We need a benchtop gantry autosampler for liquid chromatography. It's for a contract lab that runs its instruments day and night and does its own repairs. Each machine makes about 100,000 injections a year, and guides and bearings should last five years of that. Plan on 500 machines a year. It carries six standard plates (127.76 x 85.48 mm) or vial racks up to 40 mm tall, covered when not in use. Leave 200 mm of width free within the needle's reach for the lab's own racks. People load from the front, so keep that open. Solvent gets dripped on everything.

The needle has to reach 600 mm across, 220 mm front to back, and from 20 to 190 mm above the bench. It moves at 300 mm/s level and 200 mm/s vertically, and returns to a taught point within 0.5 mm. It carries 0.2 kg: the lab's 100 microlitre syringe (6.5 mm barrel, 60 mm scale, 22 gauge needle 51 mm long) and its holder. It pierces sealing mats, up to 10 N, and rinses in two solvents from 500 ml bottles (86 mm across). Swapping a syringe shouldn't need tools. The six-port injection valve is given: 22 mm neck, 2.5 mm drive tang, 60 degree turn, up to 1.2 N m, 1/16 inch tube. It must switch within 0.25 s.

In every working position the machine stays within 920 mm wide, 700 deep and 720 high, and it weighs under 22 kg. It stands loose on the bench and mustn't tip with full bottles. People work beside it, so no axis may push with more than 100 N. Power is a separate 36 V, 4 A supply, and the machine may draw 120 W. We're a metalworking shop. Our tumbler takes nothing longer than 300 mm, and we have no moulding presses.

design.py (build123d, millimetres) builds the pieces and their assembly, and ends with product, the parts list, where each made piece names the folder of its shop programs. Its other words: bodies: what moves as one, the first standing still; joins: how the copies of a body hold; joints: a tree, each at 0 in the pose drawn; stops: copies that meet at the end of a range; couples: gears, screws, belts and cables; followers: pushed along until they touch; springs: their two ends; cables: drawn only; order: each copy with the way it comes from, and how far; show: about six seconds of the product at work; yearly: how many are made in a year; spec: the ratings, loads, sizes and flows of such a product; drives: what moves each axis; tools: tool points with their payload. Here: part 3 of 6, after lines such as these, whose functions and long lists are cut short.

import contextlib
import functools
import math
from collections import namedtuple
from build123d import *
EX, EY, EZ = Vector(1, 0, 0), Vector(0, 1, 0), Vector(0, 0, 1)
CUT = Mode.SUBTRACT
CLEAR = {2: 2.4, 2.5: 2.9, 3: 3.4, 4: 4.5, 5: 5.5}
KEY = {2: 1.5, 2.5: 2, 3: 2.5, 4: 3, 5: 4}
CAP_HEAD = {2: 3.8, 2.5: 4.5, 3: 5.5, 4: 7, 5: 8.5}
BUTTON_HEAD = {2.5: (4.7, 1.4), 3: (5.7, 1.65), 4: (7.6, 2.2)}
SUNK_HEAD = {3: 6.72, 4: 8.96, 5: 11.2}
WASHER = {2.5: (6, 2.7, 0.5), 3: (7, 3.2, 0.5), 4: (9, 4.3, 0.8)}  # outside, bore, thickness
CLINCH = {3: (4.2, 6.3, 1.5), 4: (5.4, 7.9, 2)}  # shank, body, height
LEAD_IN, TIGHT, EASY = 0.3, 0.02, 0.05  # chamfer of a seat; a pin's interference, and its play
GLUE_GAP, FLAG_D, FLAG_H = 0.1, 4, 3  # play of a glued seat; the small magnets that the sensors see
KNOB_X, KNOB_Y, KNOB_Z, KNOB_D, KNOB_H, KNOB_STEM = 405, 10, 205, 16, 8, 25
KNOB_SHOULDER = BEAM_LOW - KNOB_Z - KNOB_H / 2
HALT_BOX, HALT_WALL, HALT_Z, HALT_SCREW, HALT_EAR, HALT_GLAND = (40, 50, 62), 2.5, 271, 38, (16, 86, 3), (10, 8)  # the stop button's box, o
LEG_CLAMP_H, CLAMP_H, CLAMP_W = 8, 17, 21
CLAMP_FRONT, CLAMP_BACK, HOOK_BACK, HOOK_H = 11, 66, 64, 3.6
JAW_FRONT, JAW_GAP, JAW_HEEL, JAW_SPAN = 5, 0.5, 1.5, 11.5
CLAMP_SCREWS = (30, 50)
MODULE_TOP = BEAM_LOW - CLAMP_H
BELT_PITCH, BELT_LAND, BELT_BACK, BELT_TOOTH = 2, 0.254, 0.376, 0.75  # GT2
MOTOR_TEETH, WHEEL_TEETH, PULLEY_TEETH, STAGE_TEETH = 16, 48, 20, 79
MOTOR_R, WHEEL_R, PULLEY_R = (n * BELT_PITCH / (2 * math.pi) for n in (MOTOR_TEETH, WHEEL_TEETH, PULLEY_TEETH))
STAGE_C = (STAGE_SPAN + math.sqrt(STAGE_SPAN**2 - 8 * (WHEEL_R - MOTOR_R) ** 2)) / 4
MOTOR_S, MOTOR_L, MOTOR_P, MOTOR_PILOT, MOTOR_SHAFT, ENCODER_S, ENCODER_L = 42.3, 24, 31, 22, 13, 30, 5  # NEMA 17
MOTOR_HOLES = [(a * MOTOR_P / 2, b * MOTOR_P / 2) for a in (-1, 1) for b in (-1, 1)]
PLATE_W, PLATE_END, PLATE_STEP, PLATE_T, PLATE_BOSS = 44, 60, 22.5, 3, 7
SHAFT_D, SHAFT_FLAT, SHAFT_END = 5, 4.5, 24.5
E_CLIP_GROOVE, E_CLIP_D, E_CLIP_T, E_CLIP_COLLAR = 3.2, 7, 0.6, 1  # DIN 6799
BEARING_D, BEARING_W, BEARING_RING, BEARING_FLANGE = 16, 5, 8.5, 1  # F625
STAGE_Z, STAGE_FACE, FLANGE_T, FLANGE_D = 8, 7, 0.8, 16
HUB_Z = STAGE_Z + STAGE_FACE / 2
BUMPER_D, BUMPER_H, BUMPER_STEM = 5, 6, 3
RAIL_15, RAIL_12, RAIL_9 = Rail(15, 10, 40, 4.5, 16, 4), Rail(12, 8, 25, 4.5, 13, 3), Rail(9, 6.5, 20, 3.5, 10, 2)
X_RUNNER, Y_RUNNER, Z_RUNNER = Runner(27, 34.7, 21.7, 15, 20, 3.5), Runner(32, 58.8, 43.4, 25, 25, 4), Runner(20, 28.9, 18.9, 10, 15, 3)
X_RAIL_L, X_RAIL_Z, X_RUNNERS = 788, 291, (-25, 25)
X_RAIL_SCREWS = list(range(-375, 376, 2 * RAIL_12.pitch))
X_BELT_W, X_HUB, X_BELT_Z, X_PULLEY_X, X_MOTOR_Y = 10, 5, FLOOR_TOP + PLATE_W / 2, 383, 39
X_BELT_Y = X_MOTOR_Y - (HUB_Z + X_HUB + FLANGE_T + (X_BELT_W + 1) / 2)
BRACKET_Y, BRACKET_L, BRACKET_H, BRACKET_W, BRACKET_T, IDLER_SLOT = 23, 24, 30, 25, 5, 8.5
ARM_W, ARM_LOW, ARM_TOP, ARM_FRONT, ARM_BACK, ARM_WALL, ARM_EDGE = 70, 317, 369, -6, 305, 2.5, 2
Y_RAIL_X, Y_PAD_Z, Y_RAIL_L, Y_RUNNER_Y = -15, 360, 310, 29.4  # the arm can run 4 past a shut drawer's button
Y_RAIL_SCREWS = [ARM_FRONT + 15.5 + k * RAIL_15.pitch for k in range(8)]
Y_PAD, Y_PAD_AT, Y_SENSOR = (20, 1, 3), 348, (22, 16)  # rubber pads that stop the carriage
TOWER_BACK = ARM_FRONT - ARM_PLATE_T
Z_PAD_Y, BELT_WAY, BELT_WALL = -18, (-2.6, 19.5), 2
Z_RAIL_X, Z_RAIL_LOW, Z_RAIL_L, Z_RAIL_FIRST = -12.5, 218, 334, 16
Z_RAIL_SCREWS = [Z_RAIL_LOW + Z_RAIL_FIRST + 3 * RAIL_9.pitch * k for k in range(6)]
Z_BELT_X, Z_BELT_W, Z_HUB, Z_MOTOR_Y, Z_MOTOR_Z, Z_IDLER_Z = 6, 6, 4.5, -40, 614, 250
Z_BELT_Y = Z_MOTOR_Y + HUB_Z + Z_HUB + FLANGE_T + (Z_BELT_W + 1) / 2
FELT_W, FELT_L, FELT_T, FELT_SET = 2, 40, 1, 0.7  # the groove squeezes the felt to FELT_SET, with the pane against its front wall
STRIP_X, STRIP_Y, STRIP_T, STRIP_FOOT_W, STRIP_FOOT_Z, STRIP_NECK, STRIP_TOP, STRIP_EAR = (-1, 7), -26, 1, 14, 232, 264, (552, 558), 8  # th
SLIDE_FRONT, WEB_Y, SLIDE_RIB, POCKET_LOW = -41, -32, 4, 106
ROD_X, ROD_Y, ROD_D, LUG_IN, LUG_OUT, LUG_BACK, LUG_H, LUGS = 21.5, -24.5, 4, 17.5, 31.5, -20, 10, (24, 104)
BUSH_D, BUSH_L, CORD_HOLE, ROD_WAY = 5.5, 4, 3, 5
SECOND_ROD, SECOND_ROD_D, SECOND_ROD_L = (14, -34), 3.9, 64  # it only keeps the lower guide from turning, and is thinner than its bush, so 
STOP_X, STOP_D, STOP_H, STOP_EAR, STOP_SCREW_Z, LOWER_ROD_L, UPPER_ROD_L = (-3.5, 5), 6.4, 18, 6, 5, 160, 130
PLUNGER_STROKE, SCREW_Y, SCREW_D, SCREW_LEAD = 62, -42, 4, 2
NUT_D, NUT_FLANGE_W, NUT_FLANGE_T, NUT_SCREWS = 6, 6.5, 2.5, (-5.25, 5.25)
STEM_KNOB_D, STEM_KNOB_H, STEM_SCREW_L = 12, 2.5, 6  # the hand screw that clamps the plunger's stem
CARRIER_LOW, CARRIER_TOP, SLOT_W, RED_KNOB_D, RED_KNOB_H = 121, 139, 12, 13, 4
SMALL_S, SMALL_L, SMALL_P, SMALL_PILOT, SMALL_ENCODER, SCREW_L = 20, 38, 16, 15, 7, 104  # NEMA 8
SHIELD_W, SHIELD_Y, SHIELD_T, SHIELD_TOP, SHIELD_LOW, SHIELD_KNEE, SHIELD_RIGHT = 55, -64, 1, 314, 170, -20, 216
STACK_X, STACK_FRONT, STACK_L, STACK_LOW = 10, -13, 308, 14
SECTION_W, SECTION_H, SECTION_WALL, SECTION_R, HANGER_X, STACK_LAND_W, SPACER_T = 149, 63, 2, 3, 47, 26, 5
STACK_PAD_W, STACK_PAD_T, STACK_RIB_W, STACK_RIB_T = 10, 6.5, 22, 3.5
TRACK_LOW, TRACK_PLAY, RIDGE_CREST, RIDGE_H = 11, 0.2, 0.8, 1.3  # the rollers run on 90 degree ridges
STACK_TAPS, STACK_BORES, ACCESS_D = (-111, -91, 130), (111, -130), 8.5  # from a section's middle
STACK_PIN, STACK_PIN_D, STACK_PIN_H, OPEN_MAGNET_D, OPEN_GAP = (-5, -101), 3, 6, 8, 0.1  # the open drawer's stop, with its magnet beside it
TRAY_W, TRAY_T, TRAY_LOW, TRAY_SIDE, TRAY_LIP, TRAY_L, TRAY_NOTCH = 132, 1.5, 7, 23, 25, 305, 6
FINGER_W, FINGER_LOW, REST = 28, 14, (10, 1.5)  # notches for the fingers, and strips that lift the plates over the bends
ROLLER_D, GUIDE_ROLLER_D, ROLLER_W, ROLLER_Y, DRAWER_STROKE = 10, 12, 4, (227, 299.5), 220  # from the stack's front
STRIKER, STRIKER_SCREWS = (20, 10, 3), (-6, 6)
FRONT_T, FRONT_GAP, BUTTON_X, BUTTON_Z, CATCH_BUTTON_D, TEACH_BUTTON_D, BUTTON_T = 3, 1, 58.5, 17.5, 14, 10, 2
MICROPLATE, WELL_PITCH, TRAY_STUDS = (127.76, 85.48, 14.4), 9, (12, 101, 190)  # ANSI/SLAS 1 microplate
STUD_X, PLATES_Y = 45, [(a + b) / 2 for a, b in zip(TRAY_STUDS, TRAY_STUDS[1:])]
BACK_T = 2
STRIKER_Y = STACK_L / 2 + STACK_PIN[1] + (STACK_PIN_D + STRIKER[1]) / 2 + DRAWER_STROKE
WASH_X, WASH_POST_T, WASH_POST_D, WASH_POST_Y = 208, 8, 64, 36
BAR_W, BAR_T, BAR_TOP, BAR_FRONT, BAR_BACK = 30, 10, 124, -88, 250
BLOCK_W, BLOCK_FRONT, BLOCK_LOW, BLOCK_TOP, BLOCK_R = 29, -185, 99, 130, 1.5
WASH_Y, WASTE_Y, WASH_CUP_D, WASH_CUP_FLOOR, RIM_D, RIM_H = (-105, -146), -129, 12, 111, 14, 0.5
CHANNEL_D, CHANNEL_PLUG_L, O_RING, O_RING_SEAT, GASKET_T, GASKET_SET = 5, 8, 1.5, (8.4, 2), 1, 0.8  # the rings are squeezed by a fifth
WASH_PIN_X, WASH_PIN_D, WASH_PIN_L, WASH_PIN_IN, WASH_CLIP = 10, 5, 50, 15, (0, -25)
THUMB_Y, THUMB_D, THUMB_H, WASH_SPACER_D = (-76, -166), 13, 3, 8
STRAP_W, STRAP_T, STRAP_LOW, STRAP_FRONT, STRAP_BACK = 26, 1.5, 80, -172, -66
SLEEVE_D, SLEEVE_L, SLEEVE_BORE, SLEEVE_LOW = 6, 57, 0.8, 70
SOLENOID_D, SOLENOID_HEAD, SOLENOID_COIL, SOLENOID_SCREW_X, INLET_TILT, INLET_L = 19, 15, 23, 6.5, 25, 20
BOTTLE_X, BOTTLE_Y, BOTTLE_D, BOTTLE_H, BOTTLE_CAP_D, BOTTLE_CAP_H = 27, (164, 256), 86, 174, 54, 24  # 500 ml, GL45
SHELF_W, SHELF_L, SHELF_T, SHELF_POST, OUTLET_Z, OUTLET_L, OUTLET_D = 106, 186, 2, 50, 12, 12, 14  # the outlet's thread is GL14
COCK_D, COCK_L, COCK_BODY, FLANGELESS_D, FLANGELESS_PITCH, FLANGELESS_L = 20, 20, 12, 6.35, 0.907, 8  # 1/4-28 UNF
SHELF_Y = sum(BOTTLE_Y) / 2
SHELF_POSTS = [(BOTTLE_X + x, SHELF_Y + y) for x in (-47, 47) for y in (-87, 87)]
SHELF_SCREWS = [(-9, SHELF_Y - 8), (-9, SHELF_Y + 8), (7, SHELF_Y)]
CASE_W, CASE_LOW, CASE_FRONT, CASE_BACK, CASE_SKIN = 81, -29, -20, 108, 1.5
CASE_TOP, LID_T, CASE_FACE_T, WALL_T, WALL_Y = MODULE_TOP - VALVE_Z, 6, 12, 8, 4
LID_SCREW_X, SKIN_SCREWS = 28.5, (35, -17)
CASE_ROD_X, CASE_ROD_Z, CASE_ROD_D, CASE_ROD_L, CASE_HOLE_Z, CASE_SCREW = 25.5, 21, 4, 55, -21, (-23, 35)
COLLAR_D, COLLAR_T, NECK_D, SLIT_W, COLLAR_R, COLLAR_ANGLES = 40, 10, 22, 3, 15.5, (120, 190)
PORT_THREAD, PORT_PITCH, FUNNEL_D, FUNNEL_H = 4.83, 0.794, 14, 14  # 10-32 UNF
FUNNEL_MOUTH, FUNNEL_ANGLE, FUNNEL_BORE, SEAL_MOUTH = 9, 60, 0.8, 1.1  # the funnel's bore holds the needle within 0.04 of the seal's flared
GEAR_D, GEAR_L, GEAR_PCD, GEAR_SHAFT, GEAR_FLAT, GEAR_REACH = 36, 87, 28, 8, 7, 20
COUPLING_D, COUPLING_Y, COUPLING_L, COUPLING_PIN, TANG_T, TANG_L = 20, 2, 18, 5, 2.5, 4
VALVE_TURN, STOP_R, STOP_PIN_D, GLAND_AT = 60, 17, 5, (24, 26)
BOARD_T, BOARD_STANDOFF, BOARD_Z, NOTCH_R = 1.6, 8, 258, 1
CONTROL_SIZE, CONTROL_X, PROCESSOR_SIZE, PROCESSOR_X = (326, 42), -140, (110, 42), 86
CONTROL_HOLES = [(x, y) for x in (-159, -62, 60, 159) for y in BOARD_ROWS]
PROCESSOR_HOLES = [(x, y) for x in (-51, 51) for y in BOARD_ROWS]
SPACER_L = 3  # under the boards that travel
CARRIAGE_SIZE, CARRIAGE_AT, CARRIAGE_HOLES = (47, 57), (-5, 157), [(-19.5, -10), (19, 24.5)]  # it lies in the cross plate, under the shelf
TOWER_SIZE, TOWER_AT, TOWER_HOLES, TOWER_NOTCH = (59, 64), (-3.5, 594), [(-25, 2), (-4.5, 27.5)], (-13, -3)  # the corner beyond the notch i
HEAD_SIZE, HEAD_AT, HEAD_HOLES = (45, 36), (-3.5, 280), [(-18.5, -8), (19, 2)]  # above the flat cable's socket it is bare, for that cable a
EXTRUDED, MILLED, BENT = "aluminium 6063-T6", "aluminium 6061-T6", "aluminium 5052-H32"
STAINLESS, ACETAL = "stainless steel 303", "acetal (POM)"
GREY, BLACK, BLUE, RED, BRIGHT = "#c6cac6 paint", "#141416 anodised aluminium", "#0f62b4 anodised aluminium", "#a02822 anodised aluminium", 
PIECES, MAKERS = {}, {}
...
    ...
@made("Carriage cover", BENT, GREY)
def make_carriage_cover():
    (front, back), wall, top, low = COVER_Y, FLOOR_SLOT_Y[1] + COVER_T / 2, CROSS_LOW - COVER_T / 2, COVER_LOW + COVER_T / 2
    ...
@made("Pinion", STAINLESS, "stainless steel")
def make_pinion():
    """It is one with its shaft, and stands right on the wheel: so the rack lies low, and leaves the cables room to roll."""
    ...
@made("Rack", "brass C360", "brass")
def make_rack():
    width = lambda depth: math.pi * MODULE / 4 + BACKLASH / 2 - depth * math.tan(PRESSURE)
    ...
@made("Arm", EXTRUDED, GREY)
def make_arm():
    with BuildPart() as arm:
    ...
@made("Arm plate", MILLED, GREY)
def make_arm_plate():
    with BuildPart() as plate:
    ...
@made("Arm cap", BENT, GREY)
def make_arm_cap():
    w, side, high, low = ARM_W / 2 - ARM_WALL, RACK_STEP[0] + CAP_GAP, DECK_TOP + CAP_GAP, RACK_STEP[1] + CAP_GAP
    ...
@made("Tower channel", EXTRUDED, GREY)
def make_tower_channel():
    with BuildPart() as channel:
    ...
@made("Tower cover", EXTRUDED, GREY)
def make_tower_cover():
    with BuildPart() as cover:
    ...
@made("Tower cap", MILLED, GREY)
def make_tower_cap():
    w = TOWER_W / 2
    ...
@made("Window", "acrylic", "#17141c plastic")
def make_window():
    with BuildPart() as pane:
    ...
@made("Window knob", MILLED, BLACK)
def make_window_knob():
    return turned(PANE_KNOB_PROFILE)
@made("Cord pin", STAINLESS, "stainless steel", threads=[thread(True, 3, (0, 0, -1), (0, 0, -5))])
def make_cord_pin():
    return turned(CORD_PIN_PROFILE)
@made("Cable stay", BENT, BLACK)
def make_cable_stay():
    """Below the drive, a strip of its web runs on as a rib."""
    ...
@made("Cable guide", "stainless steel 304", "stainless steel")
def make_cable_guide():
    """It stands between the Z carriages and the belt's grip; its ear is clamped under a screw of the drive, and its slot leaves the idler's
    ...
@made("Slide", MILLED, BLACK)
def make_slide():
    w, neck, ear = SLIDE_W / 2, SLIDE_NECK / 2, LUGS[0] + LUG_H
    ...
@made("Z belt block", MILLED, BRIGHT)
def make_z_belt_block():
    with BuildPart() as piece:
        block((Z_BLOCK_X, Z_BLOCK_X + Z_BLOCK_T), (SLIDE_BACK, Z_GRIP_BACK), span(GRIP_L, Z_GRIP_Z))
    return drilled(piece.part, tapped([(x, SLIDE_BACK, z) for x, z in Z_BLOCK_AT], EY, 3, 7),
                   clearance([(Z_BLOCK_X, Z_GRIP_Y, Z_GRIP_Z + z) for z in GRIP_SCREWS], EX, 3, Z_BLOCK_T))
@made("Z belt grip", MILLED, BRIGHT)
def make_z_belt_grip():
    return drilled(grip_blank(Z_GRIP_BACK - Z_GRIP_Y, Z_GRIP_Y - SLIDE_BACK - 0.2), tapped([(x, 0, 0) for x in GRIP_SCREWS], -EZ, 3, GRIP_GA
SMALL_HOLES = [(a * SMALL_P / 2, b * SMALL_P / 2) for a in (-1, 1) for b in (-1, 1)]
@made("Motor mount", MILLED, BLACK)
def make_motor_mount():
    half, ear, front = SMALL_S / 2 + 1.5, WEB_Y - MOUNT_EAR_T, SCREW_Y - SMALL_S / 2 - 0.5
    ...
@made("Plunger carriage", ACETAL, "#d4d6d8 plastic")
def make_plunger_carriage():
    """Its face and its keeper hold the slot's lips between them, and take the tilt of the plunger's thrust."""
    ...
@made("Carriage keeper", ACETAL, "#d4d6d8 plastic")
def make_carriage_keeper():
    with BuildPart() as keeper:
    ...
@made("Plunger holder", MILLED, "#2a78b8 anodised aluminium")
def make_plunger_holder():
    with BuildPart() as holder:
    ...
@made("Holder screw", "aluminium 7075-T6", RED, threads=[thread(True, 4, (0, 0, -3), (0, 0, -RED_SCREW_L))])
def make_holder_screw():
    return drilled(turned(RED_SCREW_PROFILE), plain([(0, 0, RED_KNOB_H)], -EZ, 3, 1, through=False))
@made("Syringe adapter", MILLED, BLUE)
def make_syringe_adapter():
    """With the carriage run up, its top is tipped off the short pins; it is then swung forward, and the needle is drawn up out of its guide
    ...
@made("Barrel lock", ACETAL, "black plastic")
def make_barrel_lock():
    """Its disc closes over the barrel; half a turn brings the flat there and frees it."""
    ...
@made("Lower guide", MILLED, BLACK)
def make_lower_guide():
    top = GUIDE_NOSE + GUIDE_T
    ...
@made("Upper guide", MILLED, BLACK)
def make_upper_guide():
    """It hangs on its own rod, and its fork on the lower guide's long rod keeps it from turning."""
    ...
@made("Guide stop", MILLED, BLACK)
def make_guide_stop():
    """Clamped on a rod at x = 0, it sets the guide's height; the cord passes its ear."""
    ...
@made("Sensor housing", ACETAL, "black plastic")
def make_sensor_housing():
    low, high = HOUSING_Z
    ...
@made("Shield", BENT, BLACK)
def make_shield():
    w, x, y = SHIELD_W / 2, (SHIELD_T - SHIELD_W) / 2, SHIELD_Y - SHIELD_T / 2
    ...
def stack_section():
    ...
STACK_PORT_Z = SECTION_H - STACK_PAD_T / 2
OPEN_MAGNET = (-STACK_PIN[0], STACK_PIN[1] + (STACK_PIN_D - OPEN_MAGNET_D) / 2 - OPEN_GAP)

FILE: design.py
@made("Stack section", EXTRUDED, "#c9c8bc paint")
def make_stack_section():
    """The middle one is turned end for end, so that each floor's holes meet the threads in the roof below."""
    with BuildPart() as section:
        extrude(Plane.XZ * stack_section(), amount=STACK_L / 2, both=True)
    both = lambda ys, z: [(s * HANGER_X, y, z) for s in (-1, 1) for y in ys]
    return drilled(section.part,
                   tapped(both(STACK_TAPS, SECTION_H), -EZ, 4, STACK_PAD_T, through=True),
                   plain(both(STACK_BORES, SECTION_H), -EZ, ACCESS_D, STACK_PAD_T),
                   clearance(both(STACK_BORES, 0), EZ, 4, SECTION_WALL),
                   plain([Vector(OPEN_MAGNET) * s for s in (-1, 1)], EZ, OPEN_MAGNET_D + GLUE_GAP, STACK_RIB_T),
                   reamed([Vector(STACK_PIN) * s for s in (-1, 1)], EZ, STACK_PIN_D - TIGHT, STACK_RIB_T),
                   *[tapped(both([s * STACK_L / 2], STACK_PORT_Z), -s * EY, 3, 8) for s in (-1, 1)])


BACK_SCREWS = [(s * HANGER_X, k * SECTION_H + STACK_PORT_Z) for s in (-1, 1) for k in range(3)]


@made("Stack back", BENT, GREY)
def make_stack_back():
    with BuildPart() as back:
        with BuildSketch(Plane.XZ):
            RectangleRounded(SECTION_W, 3 * SECTION_H + 1, SECTION_R, align=(Align.CENTER, Align.MIN))
            with Locations(*BACK_SCREWS):
                Circle(CLEAR[3] / 2, mode=CUT)
        extrude(amount=-BACK_T)
    return back.part


@made("Stack spacer", MILLED, GREY)
def make_stack_spacer():
    with BuildPart() as spacer:
        block(span(CLAMP_W), (JAW_FRONT - 1, CLAMP_BACK), (0, SPACER_T))
    return drilled(spacer.part, clearance([(0, y, SPACER_T) for y in CLAMP_SCREWS], -EZ, 4, SPACER_T))


ROLLER_Z, STUDS = TRACK_LOW + ROLLER_D / 2, [(s * STUD_X, y) for s in (-1, 1) for y in TRAY_STUDS]

@made("Tray", BENT, BRIGHT)
def make_tray():
    x, z, flat = (TRAY_W - TRAY_T) / 2, TRAY_LOW + TRAY_T / 2, TRAY_W / 2 - 2 * TRAY_T
    with BuildPart() as tray:
        extrude(Plane.XZ.offset(-TRAY_L) * folded([(-x, TRAY_SIDE), (-x, z), (x, z), (x, TRAY_SIDE)], TRAY_T), amount=TRAY_L - TRAY_NOTCH, dir=-EY)
        extrude(Plane.YZ * folded([(TRAY_T / 2, TRAY_LIP), (TRAY_T / 2, z), (TRAY_NOTCH, z)], TRAY_T), amount=flat, both=True)
        for s in (-1, 1):
            pin((s * BUTTON_X, 0, BUTTON_Z), EY, CLINCH[3][0], TRAY_T, CUT)
            for y in ROLLER_Y:
                pin((s * TRAY_W / 2, y, ROLLER_Z), -s * EX, CLINCH[3][0], TRAY_T, CUT)
        with BuildSketch(Plane.YZ), Locations(*[(y, FINGER_LOW) for y in PLATES_Y]):
            RectangleRounded(FINGER_W, TRAY_SIDE, 4, align=(Align.CENTER, Align.MIN))
        extrude(amount=TRAY_W / 2, both=True, mode=CUT)
        for x in STRIKER_SCREWS:
            pin((x, STRIKER_Y, TRAY_LOW), EZ, CLEAR[3], TRAY_T, CUT)
        for x, y in STUDS:
            pin((x, y, TRAY_LOW), EZ, 3, TRAY_T, CUT)
    return tray.part


@made("Drawer striker", "mild steel S235", "nickel")
def make_drawer_striker():
    """It meets the stop pin, where the magnet draws it on along the travel with some 4 N."""
    width, length, thickness = STRIKER
    with BuildPart() as striker:
        with BuildSketch():
            RectangleRounded(width, length, 1)
        extrude(amount=thickness)
    return drilled(striker.part, tapped([(x, 0, thickness) for x in STRIKER_SCREWS], -EZ, 3, thickness, through=True))


@made("Drawer front", BENT, GREY)
def make_drawer_front():
    with BuildPart() as front:
        with BuildSketch(Plane.XZ):
            with Locations((0, SECTION_H / 2)):
                RectangleRounded(SECTION_W, SECTION_H - FRONT_GAP, SECTION_R)
            with Locations((-BUTTON_X, BUTTON_Z), (BUTTON_X, BUTTON_Z)):
                Circle(CLEAR[3] / 2, mode=CUT)
        extrude(amount=FRONT_T)
    return front.part


def button_profile(d):
    return [(0, 0), (d / 2, 0), (d / 2, BUTTON_T - 0.5), (d / 2 - 0.5, BUTTON_T), (0, BUTTON_T)]


@made("Catch button", "free-cutting steel 11SMnPb30", "nickel")
def make_catch_button():
    return drilled(turned(button_profile(CATCH_BUTTON_D)), clearance([(0, 0, BUTTON_T)], -EZ, 3, BUTTON_T, sunk=True))


@made("Teach button", "free-cutting steel 11SMnPb30", "nickel")
def make_teach_button():
    return drilled(turned(button_profile(TEACH_BUTTON_D)), clearance([(0, 0, BUTTON_T)], -EZ, 3, BUTTON_T, sunk=True))


# ======== Wash station

BAR_LOW, CHANNEL_Z = BAR_TOP - BAR_T, WASH_CUP_FLOOR + CHANNEL_D / 2
WASH_PINS = [(s * WASH_PIN_X, BAR_FRONT, BAR_TOP - BAR_T / 2) for s in (-1, 1)]  # they carry the block


@made("Wash post", MILLED, GREY)
def make_wash_post():
    with BuildPart() as post:
        block(span(WASH_POST_T), span(WASH_POST_D, WASH_POST_Y), (BAR_TOP, MODULE_TOP))
    return drilled(post.part, *[tapped([(0, y, z) for y in CLAMP_SCREWS], way, 4, 11.5) for z, way in ((BAR_TOP, EZ), (MODULE_TOP, -EZ))])


@made("Wash bar", MILLED, GREY)
def make_wash_bar():
    with BuildPart() as bar:
        block(span(BAR_W), (BAR_FRONT, BAR_BACK), (BAR_LOW, BAR_TOP))
    return drilled(bar.part, clearance([(0, y, BAR_LOW) for y in CLAMP_SCREWS], EZ, 4, BAR_T, sunk=True), clearance([(0, THUMB_Y[0], BAR_LOW)], EZ, 4, BAR_T),
                   tapped([(x, y, BAR_TOP) for x, y in SHELF_SCREWS], -EZ, 4, BAR_T, through=True), tapped([(*WASH_CLIP, BAR_LOW)], EZ, 4, 6),
                   reamed(WASH_PINS, EY, WASH_PIN_D - TIGHT, WASH_PIN_IN + 1, through=False))


SOLENOID_SCREWS = [(s * SOLENOID_SCREW_X, y) for y in WASH_Y for s in (-1, 1)]


@made("Wash strap", "stainless steel 304", "#5c5a54 metal")
def make_wash_strap():
    y, low, high = BAR_FRONT + STRAP_T / 2, STRAP_LOW + STRAP_T / 2, BAR_LOW - STRAP_T / 2
    with BuildPart() as strap:
        extrude(Plane.YZ * folded([(STRAP_FRONT, low), (y, low), (y, high), (STRAP_BACK, high)], STRAP_T), amount=STRAP_W / 2, both=True)
        with BuildSketch(Plane.XY.offset(STRAP_LOW)):
            with Locations(*[(0, y) for y in WASH_Y]):
                Circle(SLEEVE_D / 2 + 0.3)
            with Locations((0, WASTE_Y)):
                Circle(4.5)  # for the laboratory's waste hose
            with Locations((0, THUMB_Y[1])):
                Circle(CLEAR[4] / 2)
            with Locations(*SOLENOID_SCREWS):
                Circle(CLEAR[2.5] / 2)
        extrude(amount=STRAP_T, mode=CUT)
        pin((0, THUMB_Y[0], BAR_LOW), -EZ, CLINCH[4][0], STRAP_T, CUT)
    return strap.part


@made("Wash block", "HDPE", "#dcdad6 plastic")
def make_wash_block():
    with BuildPart() as wash:
        block(span(BLOCK_W), (BLOCK_FRONT, BAR_FRONT), (BLOCK_LOW, BLOCK_TOP))
        fillet(wash.edges().filter_by(Axis.Z), BLOCK_R)
        for y in (WASH_Y[0], WASTE_Y):
            pin((0, y, BLOCK_TOP), EZ, RIM_D, RIM_H)
        for y in (*WASH_Y, WASTE_Y):
            pin((0, y, WASH_CUP_FLOOR), EZ, WASH_CUP_D, BLOCK_TOP + RIM_H - WASH_CUP_FLOOR, CUT)
        for y in WASH_Y:
            pin((0, y, WASH_CUP_FLOOR), -EZ, *O_RING_SEAT, CUT)
    floor = WASH_CUP_FLOOR - BLOCK_LOW
    return drilled(wash.part, clearance([(0, THUMB_Y[1], BLOCK_LOW)], EZ, 4, BLOCK_TOP - BLOCK_LOW),
                   plain([(0, y, BLOCK_LOW) for y in WASH_Y], EZ, SLEEVE_D + 0.1, floor - O_RING_SEAT[1]),
                   plain(WASH_PINS, -EY, WASH_PIN_D + 0.1, WASH_PIN_L - WASH_PIN_IN + 1, through=False, sink=WASH_PIN_D + 0.7),
                   tapped([(0, WASTE_Y, BLOCK_LOW)], EZ, 5, floor, through=True),
                   plain([(0, BAR_FRONT, CHANNEL_Z)], -EY, CHANNEL_D, BAR_FRONT - WASH_Y[1] - 2, through=False))  # overflow to the waste cup


@made("Channel plug", "HDPE", "#dcdad6 plastic")
def make_channel_plug():  # welded into the mouth of the overflow
    with BuildPart() as plug:
        pin((0, 0, 0), EZ, CHANNEL_D, CHANNEL_PLUG_L)
    return plug.part


WASH_SPACER_L = BLOCK_LOW - STRAP_LOW - STRAP_T


@made("Wash spacer", STAINLESS, "stainless steel")
def make_wash_spacer():
    return drilled(turned([(0, 0), (WASH_SPACER_D / 2, 0), (WASH_SPACER_D / 2, WASH_SPACER_L), (0, WASH_SPACER_L)]), tapped([(0, 0, WASH_SPACER_L)], -EZ, 4, WASH_SPACER_L, through=True))


def shelf_plate(holes, d, notch=0):
    """Each hole may be open toward -x by a notch of this width."""
    with BuildPart() as plate:
        with BuildSketch():
            with Locations((BOTTLE_X, SHELF_Y)):
                RectangleRounded(SHELF_W, SHELF_L, 5)
            with Locations(*SHELF_POSTS):
                Circle(CLEAR[4] / 2, mode=CUT)
            with Locations(*holes):
                Circle(d / 2, mode=CUT)
                if notch:
                    Rectangle(SHELF_W, notch, align=(Align.MAX, Align.CENTER), mode=CUT)
        extrude(amount=SHELF_T)
    return plate.part


@made("Bottle shelf", "stainless steel 304", "stainless steel")
def make_bottle_shelf():
    return shelf_plate(SHELF_SCREWS, CLEAR[4])


@made("Bottle ring", "stainless steel 304", "stainless steel")
def make_bottle_ring():
    return shelf_plate([(BOTTLE_X, y) for y in BOTTLE_Y], BOTTLE_D + 1, notch=COCK_D + 4)  # the bottles' stopcocks pass the notches


# ======== Valve module

LID_LOW = CASE_TOP - LID_T
WALL_W = CASE_W - 2 * CASE_SKIN
WALL_YS = (WALL_Y + WALL_T / 2, CASE_BACK - WALL_T / 2)
LID_SCREWS = [(s * LID_SCREW_X, y) for s in (-1, 1) for y in (CASE_FRONT + CASE_FACE_T / 2, *WALL_YS)]
polar = lambda r, degrees: (r * math.cos(math.radians(degrees)), r * math.sin(math.radians(degrees)))
COLLAR_SCREWS = [polar(COLLAR_R, a) for a in COLLAR_ANGLES]
GEAR_SCREWS = [polar(GEAR_PCD / 2, a) for a in (0, 90, 180, 270)]
VALVE_STOPS = [polar(STOP_R, 90 + s * (VALVE_TURN / 2 + math.degrees(math.asin(STOP_PIN_D / STOP_R)))) for s in (-1, 1)]


@made("Valve face", MILLED, "#0d4a86 anodised aluminium")
def make_valve_face():
    with BuildPart() as face:
        block(span(CASE_W), (CASE_FRONT, CASE_FRONT + CASE_FACE_T), (CASE_LOW, LID_LOW))
        pin((0, CASE_FRONT, 0), EY, NECK_D + 0.1, CASE_FACE_T, CUT)
    on_face = lambda points: [(x, CASE_FRONT, z) for x, z in points]
    return drilled(face.part, tapped(on_face(COLLAR_SCREWS + [CASE_SCREW]), EY, 3, 8),
                   tapped(on_face([(s * CASE_ROD_X, CASE_HOLE_Z) for s in (-1, 1)]), EY, 3, 7),
                   reamed(on_face([(s * CASE_ROD_X, CASE_ROD_Z) for s in (-1, 1)]), EY, CASE_ROD_D - TIGHT, CASE_FACE_T),
                   tapped([(x, y, LID_LOW) for x, y in LID_SCREWS if y < 0], -EZ, 4, 7.5))


@made("Valve lid", MILLED, "#0d4a86 anodised aluminium")
def make_valve_lid():
    with BuildPart() as lid:
        block(span(CASE_W), (CASE_FRONT, CASE_BACK), (LID_LOW, CASE_TOP))
    return drilled(lid.part, clearance([(x, y, CASE_TOP) for x, y in LID_SCREWS], -EZ, 4, LID_T, sunk=True),
                   tapped([(0, y, CASE_TOP) for y in CLAMP_SCREWS], -EZ, 4, LID_T, through=True))


def case_wall(bore_at, bore):
    """A cross wall of the case about y = 0, and the threads for lid and cover."""
    with BuildPart() as wall:
        block(span(WALL_W), span(WALL_T), (CASE_LOW + CASE_SKIN, LID_LOW))
        fillet(wall.edges().filter_by(Axis.Y).group_by(Axis.Z)[0], CASE_SKIN + 0.5)
        pin((bore_at[0], -WALL_T / 2, bore_at[1]), EY, bore, WALL_T, CUT)
    sides = [h for s in (-1, 1) for h in tapped([(s * WALL_W / 2, 0, z) for z in SKIN_SCREWS], -s * EX, 3, 5.5)]
    return wall.part, tapped([(s * LID_SCREW_X, 0, LID_LOW) for s in (-1, 1)], -EZ, 4, 7.5) + sides


@made("Valve motor wall", MILLED, BRIGHT)
def make_valve_motor_wall():
    on_face = lambda points: [(x, -WALL_T / 2, z) for x, z in points]
    return drilled(*case_wall((0, 0), NECK_D + 0.1), clearance(on_face(GEAR_SCREWS), EY, 3, WALL_T), reamed(on_face(VALVE_STOPS), EY, STOP_PIN_D - TIGHT, WALL_T))


@made("Valve rear wall", MILLED, "#0d4a86 anodised aluminium")
def make_valve_rear_wall():
    return drilled(*case_wall(GLAND_AT, 8))


@made("Valve cover", BENT, "#3c5f8e anodised aluminium")
def make_valve_cover():
    x, z = (CASE_W - CASE_SKIN) / 2, CASE_LOW + CASE_SKIN / 2
    with BuildPart() as cover:
        extrude(Plane.XZ.offset(-CASE_BACK) * folded([(-x, LID_LOW - 0.3), (-x, z), (x, z), (x, LID_LOW - 0.3)], CASE_SKIN), amount=CASE_BACK - CASE_FRONT - CASE_FACE_T - 0.3, dir=-EY)
        with BuildSketch(Plane.YZ):
            with Locations(*[(y, z) for y in WALL_YS for z in SKIN_SCREWS]):
                Circle(CLEAR[3] / 2)
        extrude(amount=CASE_W / 2, both=True, mode=CUT)
    return cover.part


COLLAR_SEAT = 8


@made("Valve collar", MILLED, BRIGHT)
def make_valve_collar():
    """Screwed to the case by its left half; the screw across the slit draws the right half onto the valve's neck."""
    with BuildPart() as collar:
        with BuildSketch(Plane.XZ):
            Circle(COLLAR_D / 2)
            Circle(NECK_D / 2, mode=CUT)
            Rectangle(SLIT_W, COLLAR_D, align=(Align.CENTER, Align.MAX), mode=CUT)
            with Locations((COLLAR_SEAT, 4.5 - COLLAR_R)):
                RectangleRounded(COLLAR_D, COLLAR_D, 1.5, align=(Align.MIN, Align.MAX), mode=CUT)  # seat of the clamp screw
        extrude(amount=COLLAR_T)
    return drilled(collar.part, clearance([(x, -COLLAR_T, z) for x, z in COLLAR_SCREWS], EY, 3, COLLAR_T, counterbore=3.5),
                   clearance([(COLLAR_SEAT, -COLLAR_T / 2, -COLLAR_R)], -EX, 3, COLLAR_SEAT),
                   tapped([(-SLIT_W / 2, -COLLAR_T / 2, -COLLAR_R)], -EX, 3, 13, through=True))


@made("Valve coupling", STAINLESS, "stainless steel")
def make_valve_coupling():
    r = COUPLING_D / 2
    with BuildPart() as coupling:
        pin((0, 0, 0), EZ, COUPLING_D, COUPLING_L)
        block(span(TANG_T + 0.1), span(COUPLING_D), (COUPLING_L - TANG_L, COUPLING_L), CUT)
    return drilled(coupling.part, reamed([(0, 0, 0)], EZ, GEAR_SHAFT, 10.6, through=False),
                   tapped([(0, -r, COUPLING_PIN)], EY, 5, r - 2, through=True), reamed([(0, r, COUPLING_PIN)], -EY, STOP_PIN_D - TIGHT, r - 3))


FUNNEL_THROAT = FUNNEL_H - (FUNNEL_MOUTH - FUNNEL_BORE) / 2 / math.tan(math.radians(FUNNEL_ANGLE / 2))
PORT_GUIDE_PROFILE = [(1.9, 0), (PORT_THREAD / 2, 0.5), (PORT_THREAD / 2, 8), (4, 8), (4, 9), (FUNNEL_D / 2, 11), (FUNNEL_D / 2, FUNNEL_H)]


@made("Port guide", "stainless steel 316", "stainless steel", threads=[thread(True, PORT_THREAD, (0, 0, 0), (0, 0, 6), PORT_PITCH)])
def make_port_guide():
    """It is the nut of the needle seal, and presses that one's ferrule into the port's cone."""
    return turned([*PORT_GUIDE_PROFILE, (FUNNEL_MOUTH / 2, FUNNEL_H), (FUNNEL_BORE / 2, FUNNEL_THROAT), (FUNNEL_BORE / 2, 0)])


# ======== Boards


def board_outline(size, notch=None):
    """A notch takes away what lies right of it and below it."""
    x, y = (length / 2 for length in size)
    return [(-x, -y), *([(notch[0], -y), notch, (x, notch[1])] if notch else [(x, -y)]), (x, y), (-x, y)]


def board(size, holes, d, notch=None):
    with BuildPart() as plate:
        with BuildSketch() as outline:
            Polygon(*board_outline(size, notch), align=None)
            if notch:
                fillet(outline.vertices().sort_by_distance((*notch, 0))[0], NOTCH_R)
            with Locations(*holes):
                Circle(d / 2, mode=CUT)
        extrude(amount=BOARD_T)
    return plate.part


@made("Control board", "FR4", "green plastic")
def make_control_board():
    return board(CONTROL_SIZE, CONTROL_HOLES, 3.2)


@made("Processor board", "FR4", "green plastic")
def make_processor_board():
    return board(PROCESSOR_SIZE, PROCESSOR_HOLES, 3.2)


@made("Carriage board", "FR4", "green plastic")
def make_carriage_board():
    return board(CARRIAGE_SIZE, CARRIAGE_HOLES, 2.7)


@made("Tower board", "FR4", "green plastic")
def make_tower_board():
    return board(TOWER_SIZE, TOWER_HOLES, 2.7, TOWER_NOTCH)


@made("Head board", "FR4", "green plastic")
def make_head_board():
    return board(HEAD_SIZE, HEAD_HOLES, 2.7)


# ======== Standard parts

CAP, BUTTON, SUNK, SET = "Cap screw", "Button screw", "Countersunk screw", "Set screw"
SCREW_STANDARDS = {CAP: "ISO4762", BUTTON: "ISO7380", SUNK: "ISO10642", SET: "ISO4026"}


def standard(name, code, build, finish="stainless steel"):
    """Enters a standard part, and gives its name."""
    PIECES.setdefault(name, {"bought": code, "finish": finish})
    MAKERS.setdefault(name, functools.cache(build))
    return name


def hexagon(flats, low, high, mode=Mode.ADD):
    with BuildSketch(Plane.XY.offset(low)) as section:
        RegularPolygon(flats / 2, 6, major_radius=False)
    extrude(section.sketch, amount=high - low, mode=mode)


def make_screw(kind, m, length):
    r, tip, key, deep = m / 2, 0.12 * m, KEY[m], 0.5 * m
    if kind == CAP:
        head = [(r, 0), (CAP_HEAD[m] / 2, 0), (CAP_HEAD[m] / 2, 0.9 * m), (CAP_HEAD[m] / 2 - 0.07 * m, m)]
    elif kind == BUTTON:
        (d, h), key, deep = BUTTON_HEAD[m], 0.64 * m, 0.35 * m
        head = [(r, 0), (d / 2, 0), (d / 2, 0.15 * h), (0.45 * d, 0.42 * h), (0.35 * d, 0.76 * h), (0.22 * d, h)]
    elif kind == SUNK:
        head, key, deep = [(r, r - SUNK_HEAD[m] / 2), (SUNK_HEAD[m] / 2, 0)], 0.64 * m, 0.44 * m
    else:
        head, key = [(r, 0)], 0.5 * m
    top = head[-1][1]
    with BuildPart() as screw:
        add(turned([(0, -length), (r - tip, -length), (r, tip - length), *head, (0, top)]))
        hexagon(key, top - deep, top, CUT)
    return screw.part


def make_lock_nut():
    with BuildPart() as nut:
        hexagon(5.5, 0, 2.4)
        add(turned([(0, 2.4), (2.6, 2.4), (2.6, 3.6), (2.2, 4), (0, 4)]))
        pin((0, 0, 0), EZ, 3, 4, CUT)
    return nut.part


def make_clinch_nut(m):
    shank, body, height = CLINCH[m]
    return turned([(m / 2, -0.9), (shank / 2, -0.9), (shank / 2, 0), (body / 2, 0), (body / 2, height), (m / 2, height)])


def make_e_clip():
    with BuildPart() as clip:
        add(ring(E_CLIP_D, E_CLIP_GROOVE, 0, E_CLIP_T))
        block((0, E_CLIP_D), span(0.9 * E_CLIP_GROOVE), (0, E_CLIP_T), CUT)
    return clip.part


def rod(d, length, bevel=0):
    ends = [(d / 2 - bevel, 0), (d / 2, bevel), (d / 2, length - bevel), (d / 2 - bevel, length)]
    return turned([(0, 0), *dict.fromkeys(ends), (0, length)])


def dowel(d, length):
    return standard(f"Dowel {d}x{length}", f"ISO2338 {d}x{length}", lambda: rod(d, length, 0.1 * d))


def magnet(d, height):
    return standard(f"Magnet {d}x{height}", f"MAGNET {d}x{height}", lambda: rod(d, height), "nickel")


def clinch_nut(m):
    return standard(f"Clinch nut M{m}", f"CLINCH M{m}", lambda: make_clinch_nut(m))


def washer(m):
    outside, bore, thickness = WASHER[m]
    return standard(f"Washer M{m}", f"ISO7089 M{m}", lambda: ring(outside, bore, 0, thickness))


def o_ring(name, bore):
    standard(name, f"ORING {bore}x{O_RING}", lambda: Torus((bore + O_RING) / 2, O_RING / 2), "black rubber")
    PIECES[name]["material"] = "EPDM rubber"


o_ring("Sleeve ring", SLEEVE_D)
o_ring("Friction ring", 3)
standard("Lock nut", "ISO10511 M3", make_lock_nut)
standard("Locating stud", "STUD M3x6", lambda: turned([(0, 0), (1.5, 0), (1.5, 5.64), (1.14, 6), (0, 6)]))
standard("Board standoff", f"STANDOFF M3x{BOARD_STANDOFF}", lambda: ring(CLINCH[3][0], 3, 0, BOARD_STANDOFF))
STRIP_POST_L = TOWER_BACK - BELT_WALL - STRIP_Y
standard("Guide standoff", f"STANDOFF M3x{STRIP_POST_L}", lambda: ring(CLINCH[3][0], 3, 0, STRIP_POST_L))
for name in ("Guide standoff", clinch_nut(4)):  # they are pressed into stainless sheet, and must be harder than it
    PIECES[name]["material"] = "hardened stainless steel 410"
standard("E-clip", f"DIN6799 {E_CLIP_GROOVE}", make_e_clip, "blackened steel")

standard("Roller", "BEARING 623", lambda: ring(ROLLER_D, 3, 0, ROLLER_W), "steel")
V_ROOT = (ROLLER_D - RIDGE_CREST) / 2
V_WIDTH = GUIDE_ROLLER_D - 2 * V_ROOT
bought("Guide roller", "V-groove track roller on balls, 3 x 12 x 4, 90 degrees", "bearing steel", "steel", 2.2)(lambda: turned([
    (1.5, 0), (GUIDE_ROLLER_D / 2, 0), (GUIDE_ROLLER_D / 2, (ROLLER_W - V_WIDTH) / 2), (V_ROOT, ROLLER_W / 2), (GUIDE_ROLLER_D / 2, (ROLLER_W + V_WIDTH) / 2), (GUIDE_ROLLER_D / 2, ROLLER_W), (1.5, ROLLER_W)]))
bought("Drawer magnet", f"disc magnet {OPEN_MAGNET_D} x {STACK_PIN_H}, N42, magnetised across its diameter", "neodymium", "nickel", 2.3)(lambda: rod(OPEN_MAGNET_D, STACK_PIN_H, 0.2))


def make_low_screw(length):
    with BuildPart() as screw:
        add(turned([(0, -length), (1.14, -length), (1.5, 0.36 - length), (1.5, 0), (3, 0), (3, 0.8), (0, 0.8)]))
        hexagon(1.5, -0.7, 0.8, CUT)
    return screw.part


def low_screw(name, length):
    bought(name, f"extra-low head socket screw M3 x {length}, head 6 x 0.8, stainless", "stainless steel", "stainless steel", round(0.15 + 0.044 * length, 1),
           threads=[thread(True, 3, (0, 0, 0), (0, 0, -length))])(lambda: make_low_screw(length))


low_screw("Roller screw", 8)
low_screw("Shelf screw", 6)


def make_strip(width, length, thickness):
    with BuildPart() as strip:
        block(span(width), span(length), (0, thickness))
    return strip.part


REST_L = TRAY_STUDS[-1] - TRAY_STUDS[0]
bought("Plate rest", f"self-adhesive polyethylene strip {REST[0]} x {REST[1]}, {REST_L} long", "UHMW polyethylene", "white plastic", 2.5)(lambda: make_strip(REST[0], REST_L, REST[1]))
bought("Stop pad", "self-adhesive rubber pad {0} x {2} x {1}".format(*Y_PAD), "rubber", "black rubber", 0.1)(lambda: make_strip(Y_PAD[0], Y_PAD[2], Y_PAD[1]))


def make_standoff(m, flats, length, stud=0):
    with BuildPart() as standoff:
        hexagon(flats, 0, length)
        pin((0, 0, length), -EZ, m, 2.5 * m, CUT)
        pin((0, 0, 0), -EZ if stud else EZ, m, stud or 2.5 * m, Mode.ADD if stud else CUT)
    return standoff.part


SHIELD_POST_L, DRIVE_SPACER_L = WEB_Y - SHIELD_Y, Z_PAD_Y - Z_MOTOR_Y - PLATE_T

bought("Shield standoff", f"hexagon standoff M3 x {SHIELD_POST_L}, male-female, aluminium", "aluminium", "aluminium", 2.2,
       threads=[thread(True, 3, (0, 0, 0), (0, 0, -4)), thread(False, 3, (0, 0, SHIELD_POST_L), (0, 0, SHIELD_POST_L - 7.5))])(lambda: make_standoff(3, 5.5, SHIELD_POST_L, 4))
bought("Shelf standoff", f"hexagon standoff M4 x {SHELF_POST}, female-female, stainless", "stainless steel", "stainless steel", 14,
       threads=[thread(False, 4, (0, 0, 0), (0, 0, 10)), thread(False, 4, (0, 0, SHELF_POST), (0, 0, SHELF_POST - 10))])(lambda: make_standoff(4, 7, SHELF_POST))
STRIP_SPACERS = (Z_PAD_Y - STRIP_Y - STRIP_T, DRIVE_SPACER_L - (Z_PAD_Y - STRIP_Y))  # behind and before the cable guide's ear


def spacer(name, m, outside, length):
    bought(name, f"round spacer M{m} x {length}, bore {m + 0.2}, outside {outside}, steel", "steel", "zinc steel", round(0.0062 * (outside**2 - (m + 0.2) ** 2) * length, 1))(lambda: ring(outside, m + 0.2, 0, length))


spacer("Drive spacer", 3, 5, DRIVE_SPACER_L)
spacer("Rear spacer", 3, 5, STRIP_SPACERS[0])
spacer("Front spacer", 3, 5, STRIP_SPACERS[1])
spacer("Wheel spacer", SHAFT_D, 8, SEAT_TOP - SHAFT_HEAD - BEARING_W)
bought("Board spacer", "round spacer M2.5 x 3, bore 2.7, outside 5, nylon", "nylon", "white plastic", 0.05)(lambda: ring(5, 2.7, 0, SPACER_L))
bought("Rod bush", f"wrapped composite bush {ROD_D} x {BUSH_D} x {BUSH_L}", "mild steel strip with sintered bronze and PTFE lining", "tin-plated steel", 0.3)(lambda: ring(BUSH_D + 2 * TIGHT, ROD_D + EASY, 0, BUSH_L))
bought("Stop sleeve", "rubber sleeve 2.8 x 5 x 6", "rubber", "black rubber", 0.1)(lambda: ring(BUMPER_D, 2.8, 0, BUMPER_H))


def ground_shaft(name, d, length):
    bought(name, f"ground shaft {d} h6 x {length}, hardened stainless", "stainless steel 420", "ground steel", round(0.0061 * d * d * length, 1))(lambda: rod(d, length, LEAD_IN))


ground_shaft("Lower rod", ROD_D, LOWER_ROD_L)
ground_shaft("Second rod", SECOND_ROD_D, SECOND_ROD_L)
ground_shaft("Upper rod", ROD_D, UPPER_ROD_L)
ground_shaft("Tube rod", CASE_ROD_D, CASE_ROD_L + CASE_FACE_T)
ground_shaft("Wash pin", WASH_PIN_D, WASH_PIN_L)


@bought("Window felt", f"self-adhesive felt strip {FELT_W} x {FELT_L} x {FELT_T}", "felt", "black felt", 0.01)
def make_window_felt():
    with BuildPart() as strip:
        block(span(FELT_W), (0, FELT_T), (-FELT_L, 0))
    return strip.part


@bought("Bumper", "push-in rubber bumper 5 x 6, stem 3", "rubber", "black rubber", 0.2)
def make_bumper():
    stem, r = (BUMPER_STEM + 0.4) / 2, BUMPER_D / 2
    return turned([(0, -4), (stem - 0.4, -4), (stem, -3.4), (stem, 0), (r, 0), (r, BUMPER_H - 0.6), (r - 0.6, BUMPER_H), (0, BUMPER_H)])


def knurled(d, low, high, ridges):
    with BuildSketch(Plane.XY.offset(low)) as section:
        Polygon(*[polar(d / 2 - 0.4 * (k % 2), 180 * k / ridges) for k in range(2 * ridges)], align=None)
    extrude(section.sketch, amount=high - low)


@bought("Guard knob", f"knurled shoulder screw M4, head {KNOB_D}, shoulder 5 x {KNOB_SHOULDER:g}", "steel and nylon", "black plastic", 5, threads=[thread(True, 4, (0, 0, -KNOB_SHOULDER), (0, 0, -KNOB_STEM))])
def make_guard_knob():
    with BuildPart() as knob:
        knurled(KNOB_D, 0, KNOB_H, 18)
        pin((0, 0, 0), -EZ, 5, KNOB_SHOULDER)
        pin((0, 0, 0), -EZ, 4, KNOB_STEM)
    return knob.part


@bought("Stem screw", f"flat knurled thumb screw M3 x {STEM_SCREW_L}, head {STEM_KNOB_D} x {STEM_KNOB_H}, stainless", "stainless steel", "stainless steel", 2.5,
        threads=[thread(True, 3, (0, 0, 0), (0, 0, -STEM_SCREW_L))])
def make_stem_screw():
    with BuildPart() as screw:
        knurled(STEM_KNOB_D, 0, STEM_KNOB_H, 20)
        pin((0, 0, 0), -EZ, 3, STEM_SCREW_L)
    return screw.part


STOP_UNIT = "emergency stop button, latching, head 30, with break contact, in an aluminium box {} x {} x {} with two ears and a cable gland".format(*HALT_BOX)
bought("Stop button", STOP_UNIT, "nylon", "#c02020 plastic", 25)(lambda: turned([
    (0, -25), (10.9, -25), (10.9, 0), (14, 0), (14, 3), (9, 3), (9, 11), (15, 14), (15, 19), (11, 23), (0, 23)]))


@bought("Stop box", STOP_UNIT, "aluminium", "#d8b020 paint", 110)
def make_stop_box():
    """It stands on x = 0, and its button looks along -y."""
    (x, y, z), wall, (ear_w, ear_l, ear_t) = HALT_BOX, HALT_WALL, HALT_EAR
    with BuildPart() as box:
        block((0, x), span(y), span(z))
        block((0, ear_t), span(ear_w), span(ear_l))
        block((wall, x - wall), span(y - 2 * wall), span(z - 2 * wall), CUT)
        pin((x / 2, -y / 2, 0), EY, 22, wall, CUT)
        pin((x / 2, y / 2, 0), EY, *HALT_GLAND)
    return drilled(box.part, clearance([(ear_t, 0, s * HALT_SCREW) for s in (-1, 1)], -EX, 4, ear_t))


def make_thumb_screw(length):
    with BuildPart() as screw:
        knurled(THUMB_D, 0, THUMB_H, 20)
        block(span(THUMB_D), span(1), (THUMB_H - 1, THUMB_H), CUT)
        pin((0, 0, 0), -EZ, 4, length)
    return screw.part


def thumb_screw(length):
    name = f"Thumb screw M4x{length}"
    bought(name, f"flat knurled thumb screw M4 x {length}, slotted, stainless", "stainless steel", "stainless steel", 3 + length / 10,
           threads=[thread(True, 4, (0, 0, 0), (0, 0, -length))])(lambda: make_thumb_screw(length))
    return name


# ======== Guides, motors, belts and bearings


def rail_bar(rail, length, play=0):
    w, waist, h = rail.w / 2 + play, rail.w / 2 - 1 + play, rail.h
    with BuildPart() as bar:
        with BuildSketch(Plane.YZ):
            Polygon(*mirrored([(w, -play), (w, 0.45 * h), (waist, 0.58 * h), (waist, 0.68 * h), (w, 0.8 * h), (w, h + play)]), align=None)
        extrude(amount=length / 2, both=True)
    return bar.part


def make_rail(rail, length, hole):
    """It lies on z = 0 along x; one of its holes is at x = hole."""
    places = [x for k in range(-40, 41) if abs(x := hole + k * rail.pitch) < length / 2 - 5]
    return drilled(rail_bar(rail, length), clearance([(x, 0, rail.h) for x in places], -EZ, 3, rail.h, counterbore=rail.sink))


def make_runner(rail, runner):
    with BuildPart() as carriage:
        block(span(runner.steel), span(runner.w), (rail.gap, rail.top))
        block(span(runner.length), span(runner.w - 0.8), (rail.gap, rail.top - 0.5))
        add(rail_bar(rail, runner.length, EASY), mode=CUT)
        for x, y in runner_holes(runner):
            pin((x, y, rail.top), -EZ, 3, runner.deep, CUT)
    return carriage.part


Y_RAIL_Y, Z_RAIL_Z = (ARM_FRONT + ARM_BACK) / 2, Z_RAIL_LOW + Z_RAIL_L / 2


def guide_unit(axis, rail, runner, length, hole, grams_a_metre, grams):
    sold_as = f"profile rail and carriage miniature {rail.w}, carriage {runner.length} long, rail {length} long"
    taps = [thread(False, 3, (x, y, rail.top), (x, y, rail.top - runner.deep)) for x, y in runner_holes(runner)]
    bought(f"{axis} rail", sold_as, "bearing steel", "ground steel", round(grams_a_metre * length / 1000))(lambda: make_rail(rail, length, hole))
    bought(f"{axis} carriage", sold_as, "bearing steel", "ground steel", grams, threads=taps)(lambda: make_runner(rail, runner))


guide_unit("X", RAIL_12, X_RUNNER, X_RAIL_L, X_RAIL_SCREWS[0], 650, 34)
guide_unit("Y", RAIL_15, Y_RUNNER, Y_RAIL_L, Y_RAIL_SCREWS[0] - Y_RAIL_Y, 1060, 92)
guide_unit("Z", RAIL_9, Z_RUNNER, Z_RAIL_L, Z_RAIL_SCREWS[0] - Z_RAIL_Z, 380, 16)


def stepper_case(side, length, holes, m, pilot, shaft):
    """Its face is z = 0, and its socket looks along -x."""
    with BuildPart() as case:
        block(span(side), span(side), (-length, 0))
        chamfer(case.edges().filter_by(Axis.Z), 0.1 * side)
        block((-side / 2 - 4, -side / 2), span(0.35 * side), (-length, 6 - length))
        pin((0, 0, 0), EZ, pilot, 2)
        pin((0, 0, 2), -EZ, shaft + EASY, length + 1, CUT)
        for x, y in holes:
            pin((x, y, 0), -EZ, m, 1.5 * m, CUT)
    return case.part


def encoder_cover(side, top, height):
    with BuildPart() as cover:
        block(span(side), span(side), (top - height, top))
        fillet(cover.edges().filter_by(Axis.Z), side / 8)
    return cover.part


def tapped_face(holes, m, depth):
    return [thread(False, m, (x, y, 0), (x, y, -depth)) for x, y in holes]


AXIS_MOTOR = "stepper motor NEMA 17, 42 x 24, 0.18 N m, 1.2 A, with 1000-line encoder with index and a 16-tooth GT2 pulley"
bought("Axis motor", AXIS_MOTOR, "laminated steel", "#26282a paint", 155, threads=tapped_face(MOTOR_HOLES, 3, 4.5))(lambda: stepper_case(MOTOR_S, MOTOR_L, MOTOR_HOLES, 3, MOTOR_PILOT, SHAFT_D))
bought("Axis encoder", AXIS_MOTOR, "polycarbonate", "black plastic", 8)(lambda: encoder_cover(ENCODER_S, -MOTOR_L, ENCODER_L))
bought("Axis rotor", AXIS_MOTOR, STAINLESS, "ground steel", 5.4)(lambda: turned([(0, 2 - MOTOR_L), (SHAFT_D / 2, 2 - MOTOR_L), (SHAFT_D / 2, MOTOR_SHAFT), (0, MOTOR_SHAFT)]))

PLUNGER_MOTOR = f"lead screw stepper motor NEMA 8, 20 x 38, 0.03 N m, 0.6 A, Tr4 x 2, {SCREW_L} long, with encoder and preloaded flanged nut"
NUT_L = CARRIER_TOP - CARRIER_LOW
bought("Plunger motor", PLUNGER_MOTOR, "laminated steel", "#26282a paint", 70, threads=tapped_face(SMALL_HOLES, 2, 3))(lambda: stepper_case(SMALL_S, SMALL_L, SMALL_HOLES, 2, SMALL_PILOT, SCREW_D))
bought("Plunger encoder", PLUNGER_MOTOR, "polycarbonate", "black plastic", 4)(lambda: encoder_cover(SMALL_S, -SMALL_L, SMALL_ENCODER))
bought("Lead screw", PLUNGER_MOTOR, "stainless steel 304", "stainless steel", 18, threads=[thread(True, SCREW_D, (0, 0, 3), (0, 0, SCREW_L), SCREW_LEAD)])(
    lambda: turned([(0, 2 - SMALL_L), (SCREW_D / 2, 2 - SMALL_L), (SCREW_D / 2, SCREW_L), (0, SCREW_L)]))


@bought("Lead nut", PLUNGER_MOTOR, "bronze", "brass", 4,
        threads=[thread(False, SCREW_D, (0, 0, 0), (0, 0, NUT_L + NUT_FLANGE_T), SCREW_LEAD), *(thread(False, 2, (x, 0, NUT_L), (x, 0, NUT_L + NUT_FLANGE_T)) for x in NUT_SCREWS)])
def make_lead_nut():
    with BuildPart() as nut:
        with BuildSketch(Plane.XY.offset(NUT_L)):
            SlotOverall(SMALL_PILOT - 0.2, NUT_FLANGE_W)
            with Locations(*[(x, 0) for x in NUT_SCREWS]):
                Circle(1, mode=CUT)
        extrude(amount=NUT_FLANGE_T)
        pin((0, 0, 0), EZ, NUT_D, NUT_L)
        pin((0, 0, 0), EZ, SCREW_D, NUT_L + NUT_FLANGE_T, CUT)
    return nut.part


GROOVE = [(-0.68, 0), (-0.5, BELT_TOOTH), (0.5, BELT_TOOTH), (0.68, 0)]  # along the pitch line, and in from the lands
TOOTH = [(-0.62, 0), (-0.4, BELT_TOOTH - 0.05), (0.4, BELT_TOOTH - 0.05), (0.62, 0)]


def pulley(teeth, low, face, bore, flange=0, hub=0, hub_d=FLANGE_D, screw_z=None, phase=0):
    """Teeth from low over face; flanges beside them, a hub under them, and a thread along +y for the set screw."""
    r = teeth * BELT_PITCH / (2 * math.pi)
    foot = low - (FLANGE_T if flange else 0)
    with BuildPart() as wheel:
        with BuildSketch(Plane.XY.offset(low)):
            Polygon(*[polar(r - BELT_LAND - depth, math.degrees(((k + phase) * BELT_PITCH + u) / r)) for k in range(teeth) for u, depth in GROOVE], align=None)
        extrude(amount=face)
        if flange:
            pin((0, 0, low), -EZ, flange, FLANGE_T)
            pin((0, 0, low + face), EZ, flange, FLANGE_T)
        if hub:
            pin((0, 0, foot), -EZ, hub_d, hub)
        pin((0, 0, foot - hub), EZ, bore, hub + face + 2 * FLANGE_T, CUT)
        if screw_z:
            pin((0, 0, screw_z), EY, 3, 2 * r, CUT)
    return wheel.part


def set_thread(z, reach):
    return [thread(False, 3, (0, reach, z), (0, SHAFT_D / 2, z))]


STAGE_LOW, STAGE_W = STAGE_Z - STAGE_FACE / 2, 6
bought("Motor pulley", AXIS_MOTOR, "aluminium", "aluminium", 1.6)(
    lambda: pulley(MOTOR_TEETH, STAGE_LOW, STAGE_FACE, SHAFT_D, flange=13, phase=0.5))
bought("Stage wheel", "timing pulley GT2, 48 teeth, 6 mm belt, bore 5", "aluminium", "aluminium", 12, threads=set_thread(STAGE_Z, WHEEL_R - 1))(
    lambda: pulley(WHEEL_TEETH, STAGE_LOW, STAGE_FACE, SHAFT_D, hub=STAGE_LOW - PLATE_T - BEARING_FLANGE, hub_d=BEARING_RING, screw_z=STAGE_Z))


def belt_point(s, out):
    """The point s along the stage belt, anticlockwise from the far side of the wheel, and out from its pitch line."""
    half, slope = STAGE_TEETH * BELT_PITCH / 2, math.asin((WHEEL_R - MOTOR_R) / STAGE_C)
    s = (s + half) % (2 * half) - half
    side, s, wrap, run = math.copysign(1, s), abs(s), WHEEL_R * (math.pi / 2 + slope), STAGE_C * math.cos(slope)
    if s > wrap + run:
        x, y = polar(MOTOR_R + out, 180 - math.degrees((half - s) / MOTOR_R))
        return x, side * y
    x, y = polar(WHEEL_R + out, math.degrees(min(s, wrap) / WHEEL_R))
    straight = max(s - wrap, 0)
    return STAGE_C + x - straight * math.cos(slope), side * (y - straight * math.sin(slope))


@bought("Stage belt", "timing belt round-tooth 2 mm, 6 wide, endless, 158 long, 79 teeth", "rubber", "black rubber", 1.2, flexible=True)
def make_stage_belt():
    with BuildPart() as belt:
        with BuildSketch(Plane.XY.offset(STAGE_Z)):
            Polygon(*[belt_point(k * BELT_PITCH / 2, BELT_BACK) for k in range(2 * STAGE_TEETH)], align=None)
            Polygon(*[belt_point(k * BELT_PITCH + u, -BELT_LAND - depth) for k in range(STAGE_TEETH) for u, depth in TOOTH], align=None, mode=CUT)
        extrude(amount=STAGE_W / 2, both=True)
    return belt.part


def make_long_belt(centres, width):
    with BuildPart() as belt:
        with BuildSketch(), Locations((centres / 2, 0)):
            SlotCenterToCenter(centres, 2 * (PULLEY_R + BELT_BACK))
            SlotCenterToCenter(centres, 2 * (PULLEY_R - BELT_LAND), mode=CUT)
        extrude(amount=width / 2, both=True)
    return belt.part


def make_idler_wheel(width, gap):
    with BuildPart() as wheel:
        add(pulley(PULLEY_TEETH, gap + FLANGE_T, width + 1, SHAFT_D + EASY, flange=FLANGE_D))
        pin((0, 0, idler_length(width, gap) - 0.2), EZ, 7, 1, CUT)
    return wheel.part


def idler_length(width, gap):
    return gap + width + 0.5 + 2 * FLANGE_T


def belt_unit(axis, width, hub, centres, stands_off):
    """The pulley, belt and idler of an axis; the belt's middle stands off the idler's seat by so much."""
    gap, idler = stands_off - (width + 1) / 2 - FLANGE_T, f"toothed idler GT2, 20 teeth, {width} mm belt, on ball bearings, bore 3"
    length = 2 * centres + PULLEY_TEETH * BELT_PITCH
    bought(f"{axis} pulley", f"timing pulley GT2, 20 teeth, {width} mm belt, hub {hub} long with one set screw, bore 5", "aluminium", "aluminium", 6, threads=set_thread(HUB_Z + hub / 2, FLANGE_D / 2))(
        lambda: pulley(PULLEY_TEETH, HUB_Z + hub + FLANGE_T, width + 1, SHAFT_D, flange=FLANGE_D, hub=hub, screw_z=HUB_Z + hub / 2))
    bought(f"{axis} belt", f"timing belt round-tooth 2 mm, {width} wide, open, {length:.0f} long", "rubber", "black rubber", round(length * width / 800), flexible=True)(lambda: make_long_belt(centres, width))
    bought(f"{axis} idler", idler, "aluminium", "aluminium", 4)(lambda: make_idler_wheel(width, gap))
    bought(f"{axis} idler hub", idler, "bearing steel", "steel", 1.2)(lambda: ring(SHAFT_D, 3 + EASY, 0, idler_length(width, gap)))
    return idler_length(width, gap)


Z_JACK_Z, Z_IDLER_Y = Z_MOTOR_Z - STAGE_C, TOWER_BACK - BELT_WALL - WASHER[3][2]
X_IDLER_L = belt_unit("X", X_BELT_W, X_HUB, 2 * X_PULLEY_X, BRACKET_Y - X_BELT_Y)
Z_IDLER_L = belt_unit("Z", Z_BELT_W, Z_HUB, Z_JACK_Z - Z_IDLER_Z, Z_IDLER_Y - Z_BELT_Y)

JACK_BEARING = "flanged ball bearing F625ZZ, 5 x 16 x 5, flange 18 x 1"
bought("Bearing outer ring", JACK_BEARING, "bearing steel", "steel", 4.2)(lambda: turned([
    ((BEARING_RING + EASY) / 2, BEARING_FLANGE - BEARING_W), (BEARING_D / 2, BEARING_FLANGE - BEARING_W), (BEARING_D / 2, 0), (9, 0), (9, BEARING_FLANGE),
    (6.6, BEARING_FLANGE), (6.6, BEARING_FLANGE - 0.3), ((BEARING_RING + EASY) / 2, BEARING_FLANGE - 0.3)]))
bought("Bearing inner ring", JACK_BEARING, "bearing steel", "steel", 1.3)(lambda: ring(BEARING_RING, SHAFT_D, BEARING_FLANGE - BEARING_W, BEARING_FLANGE))
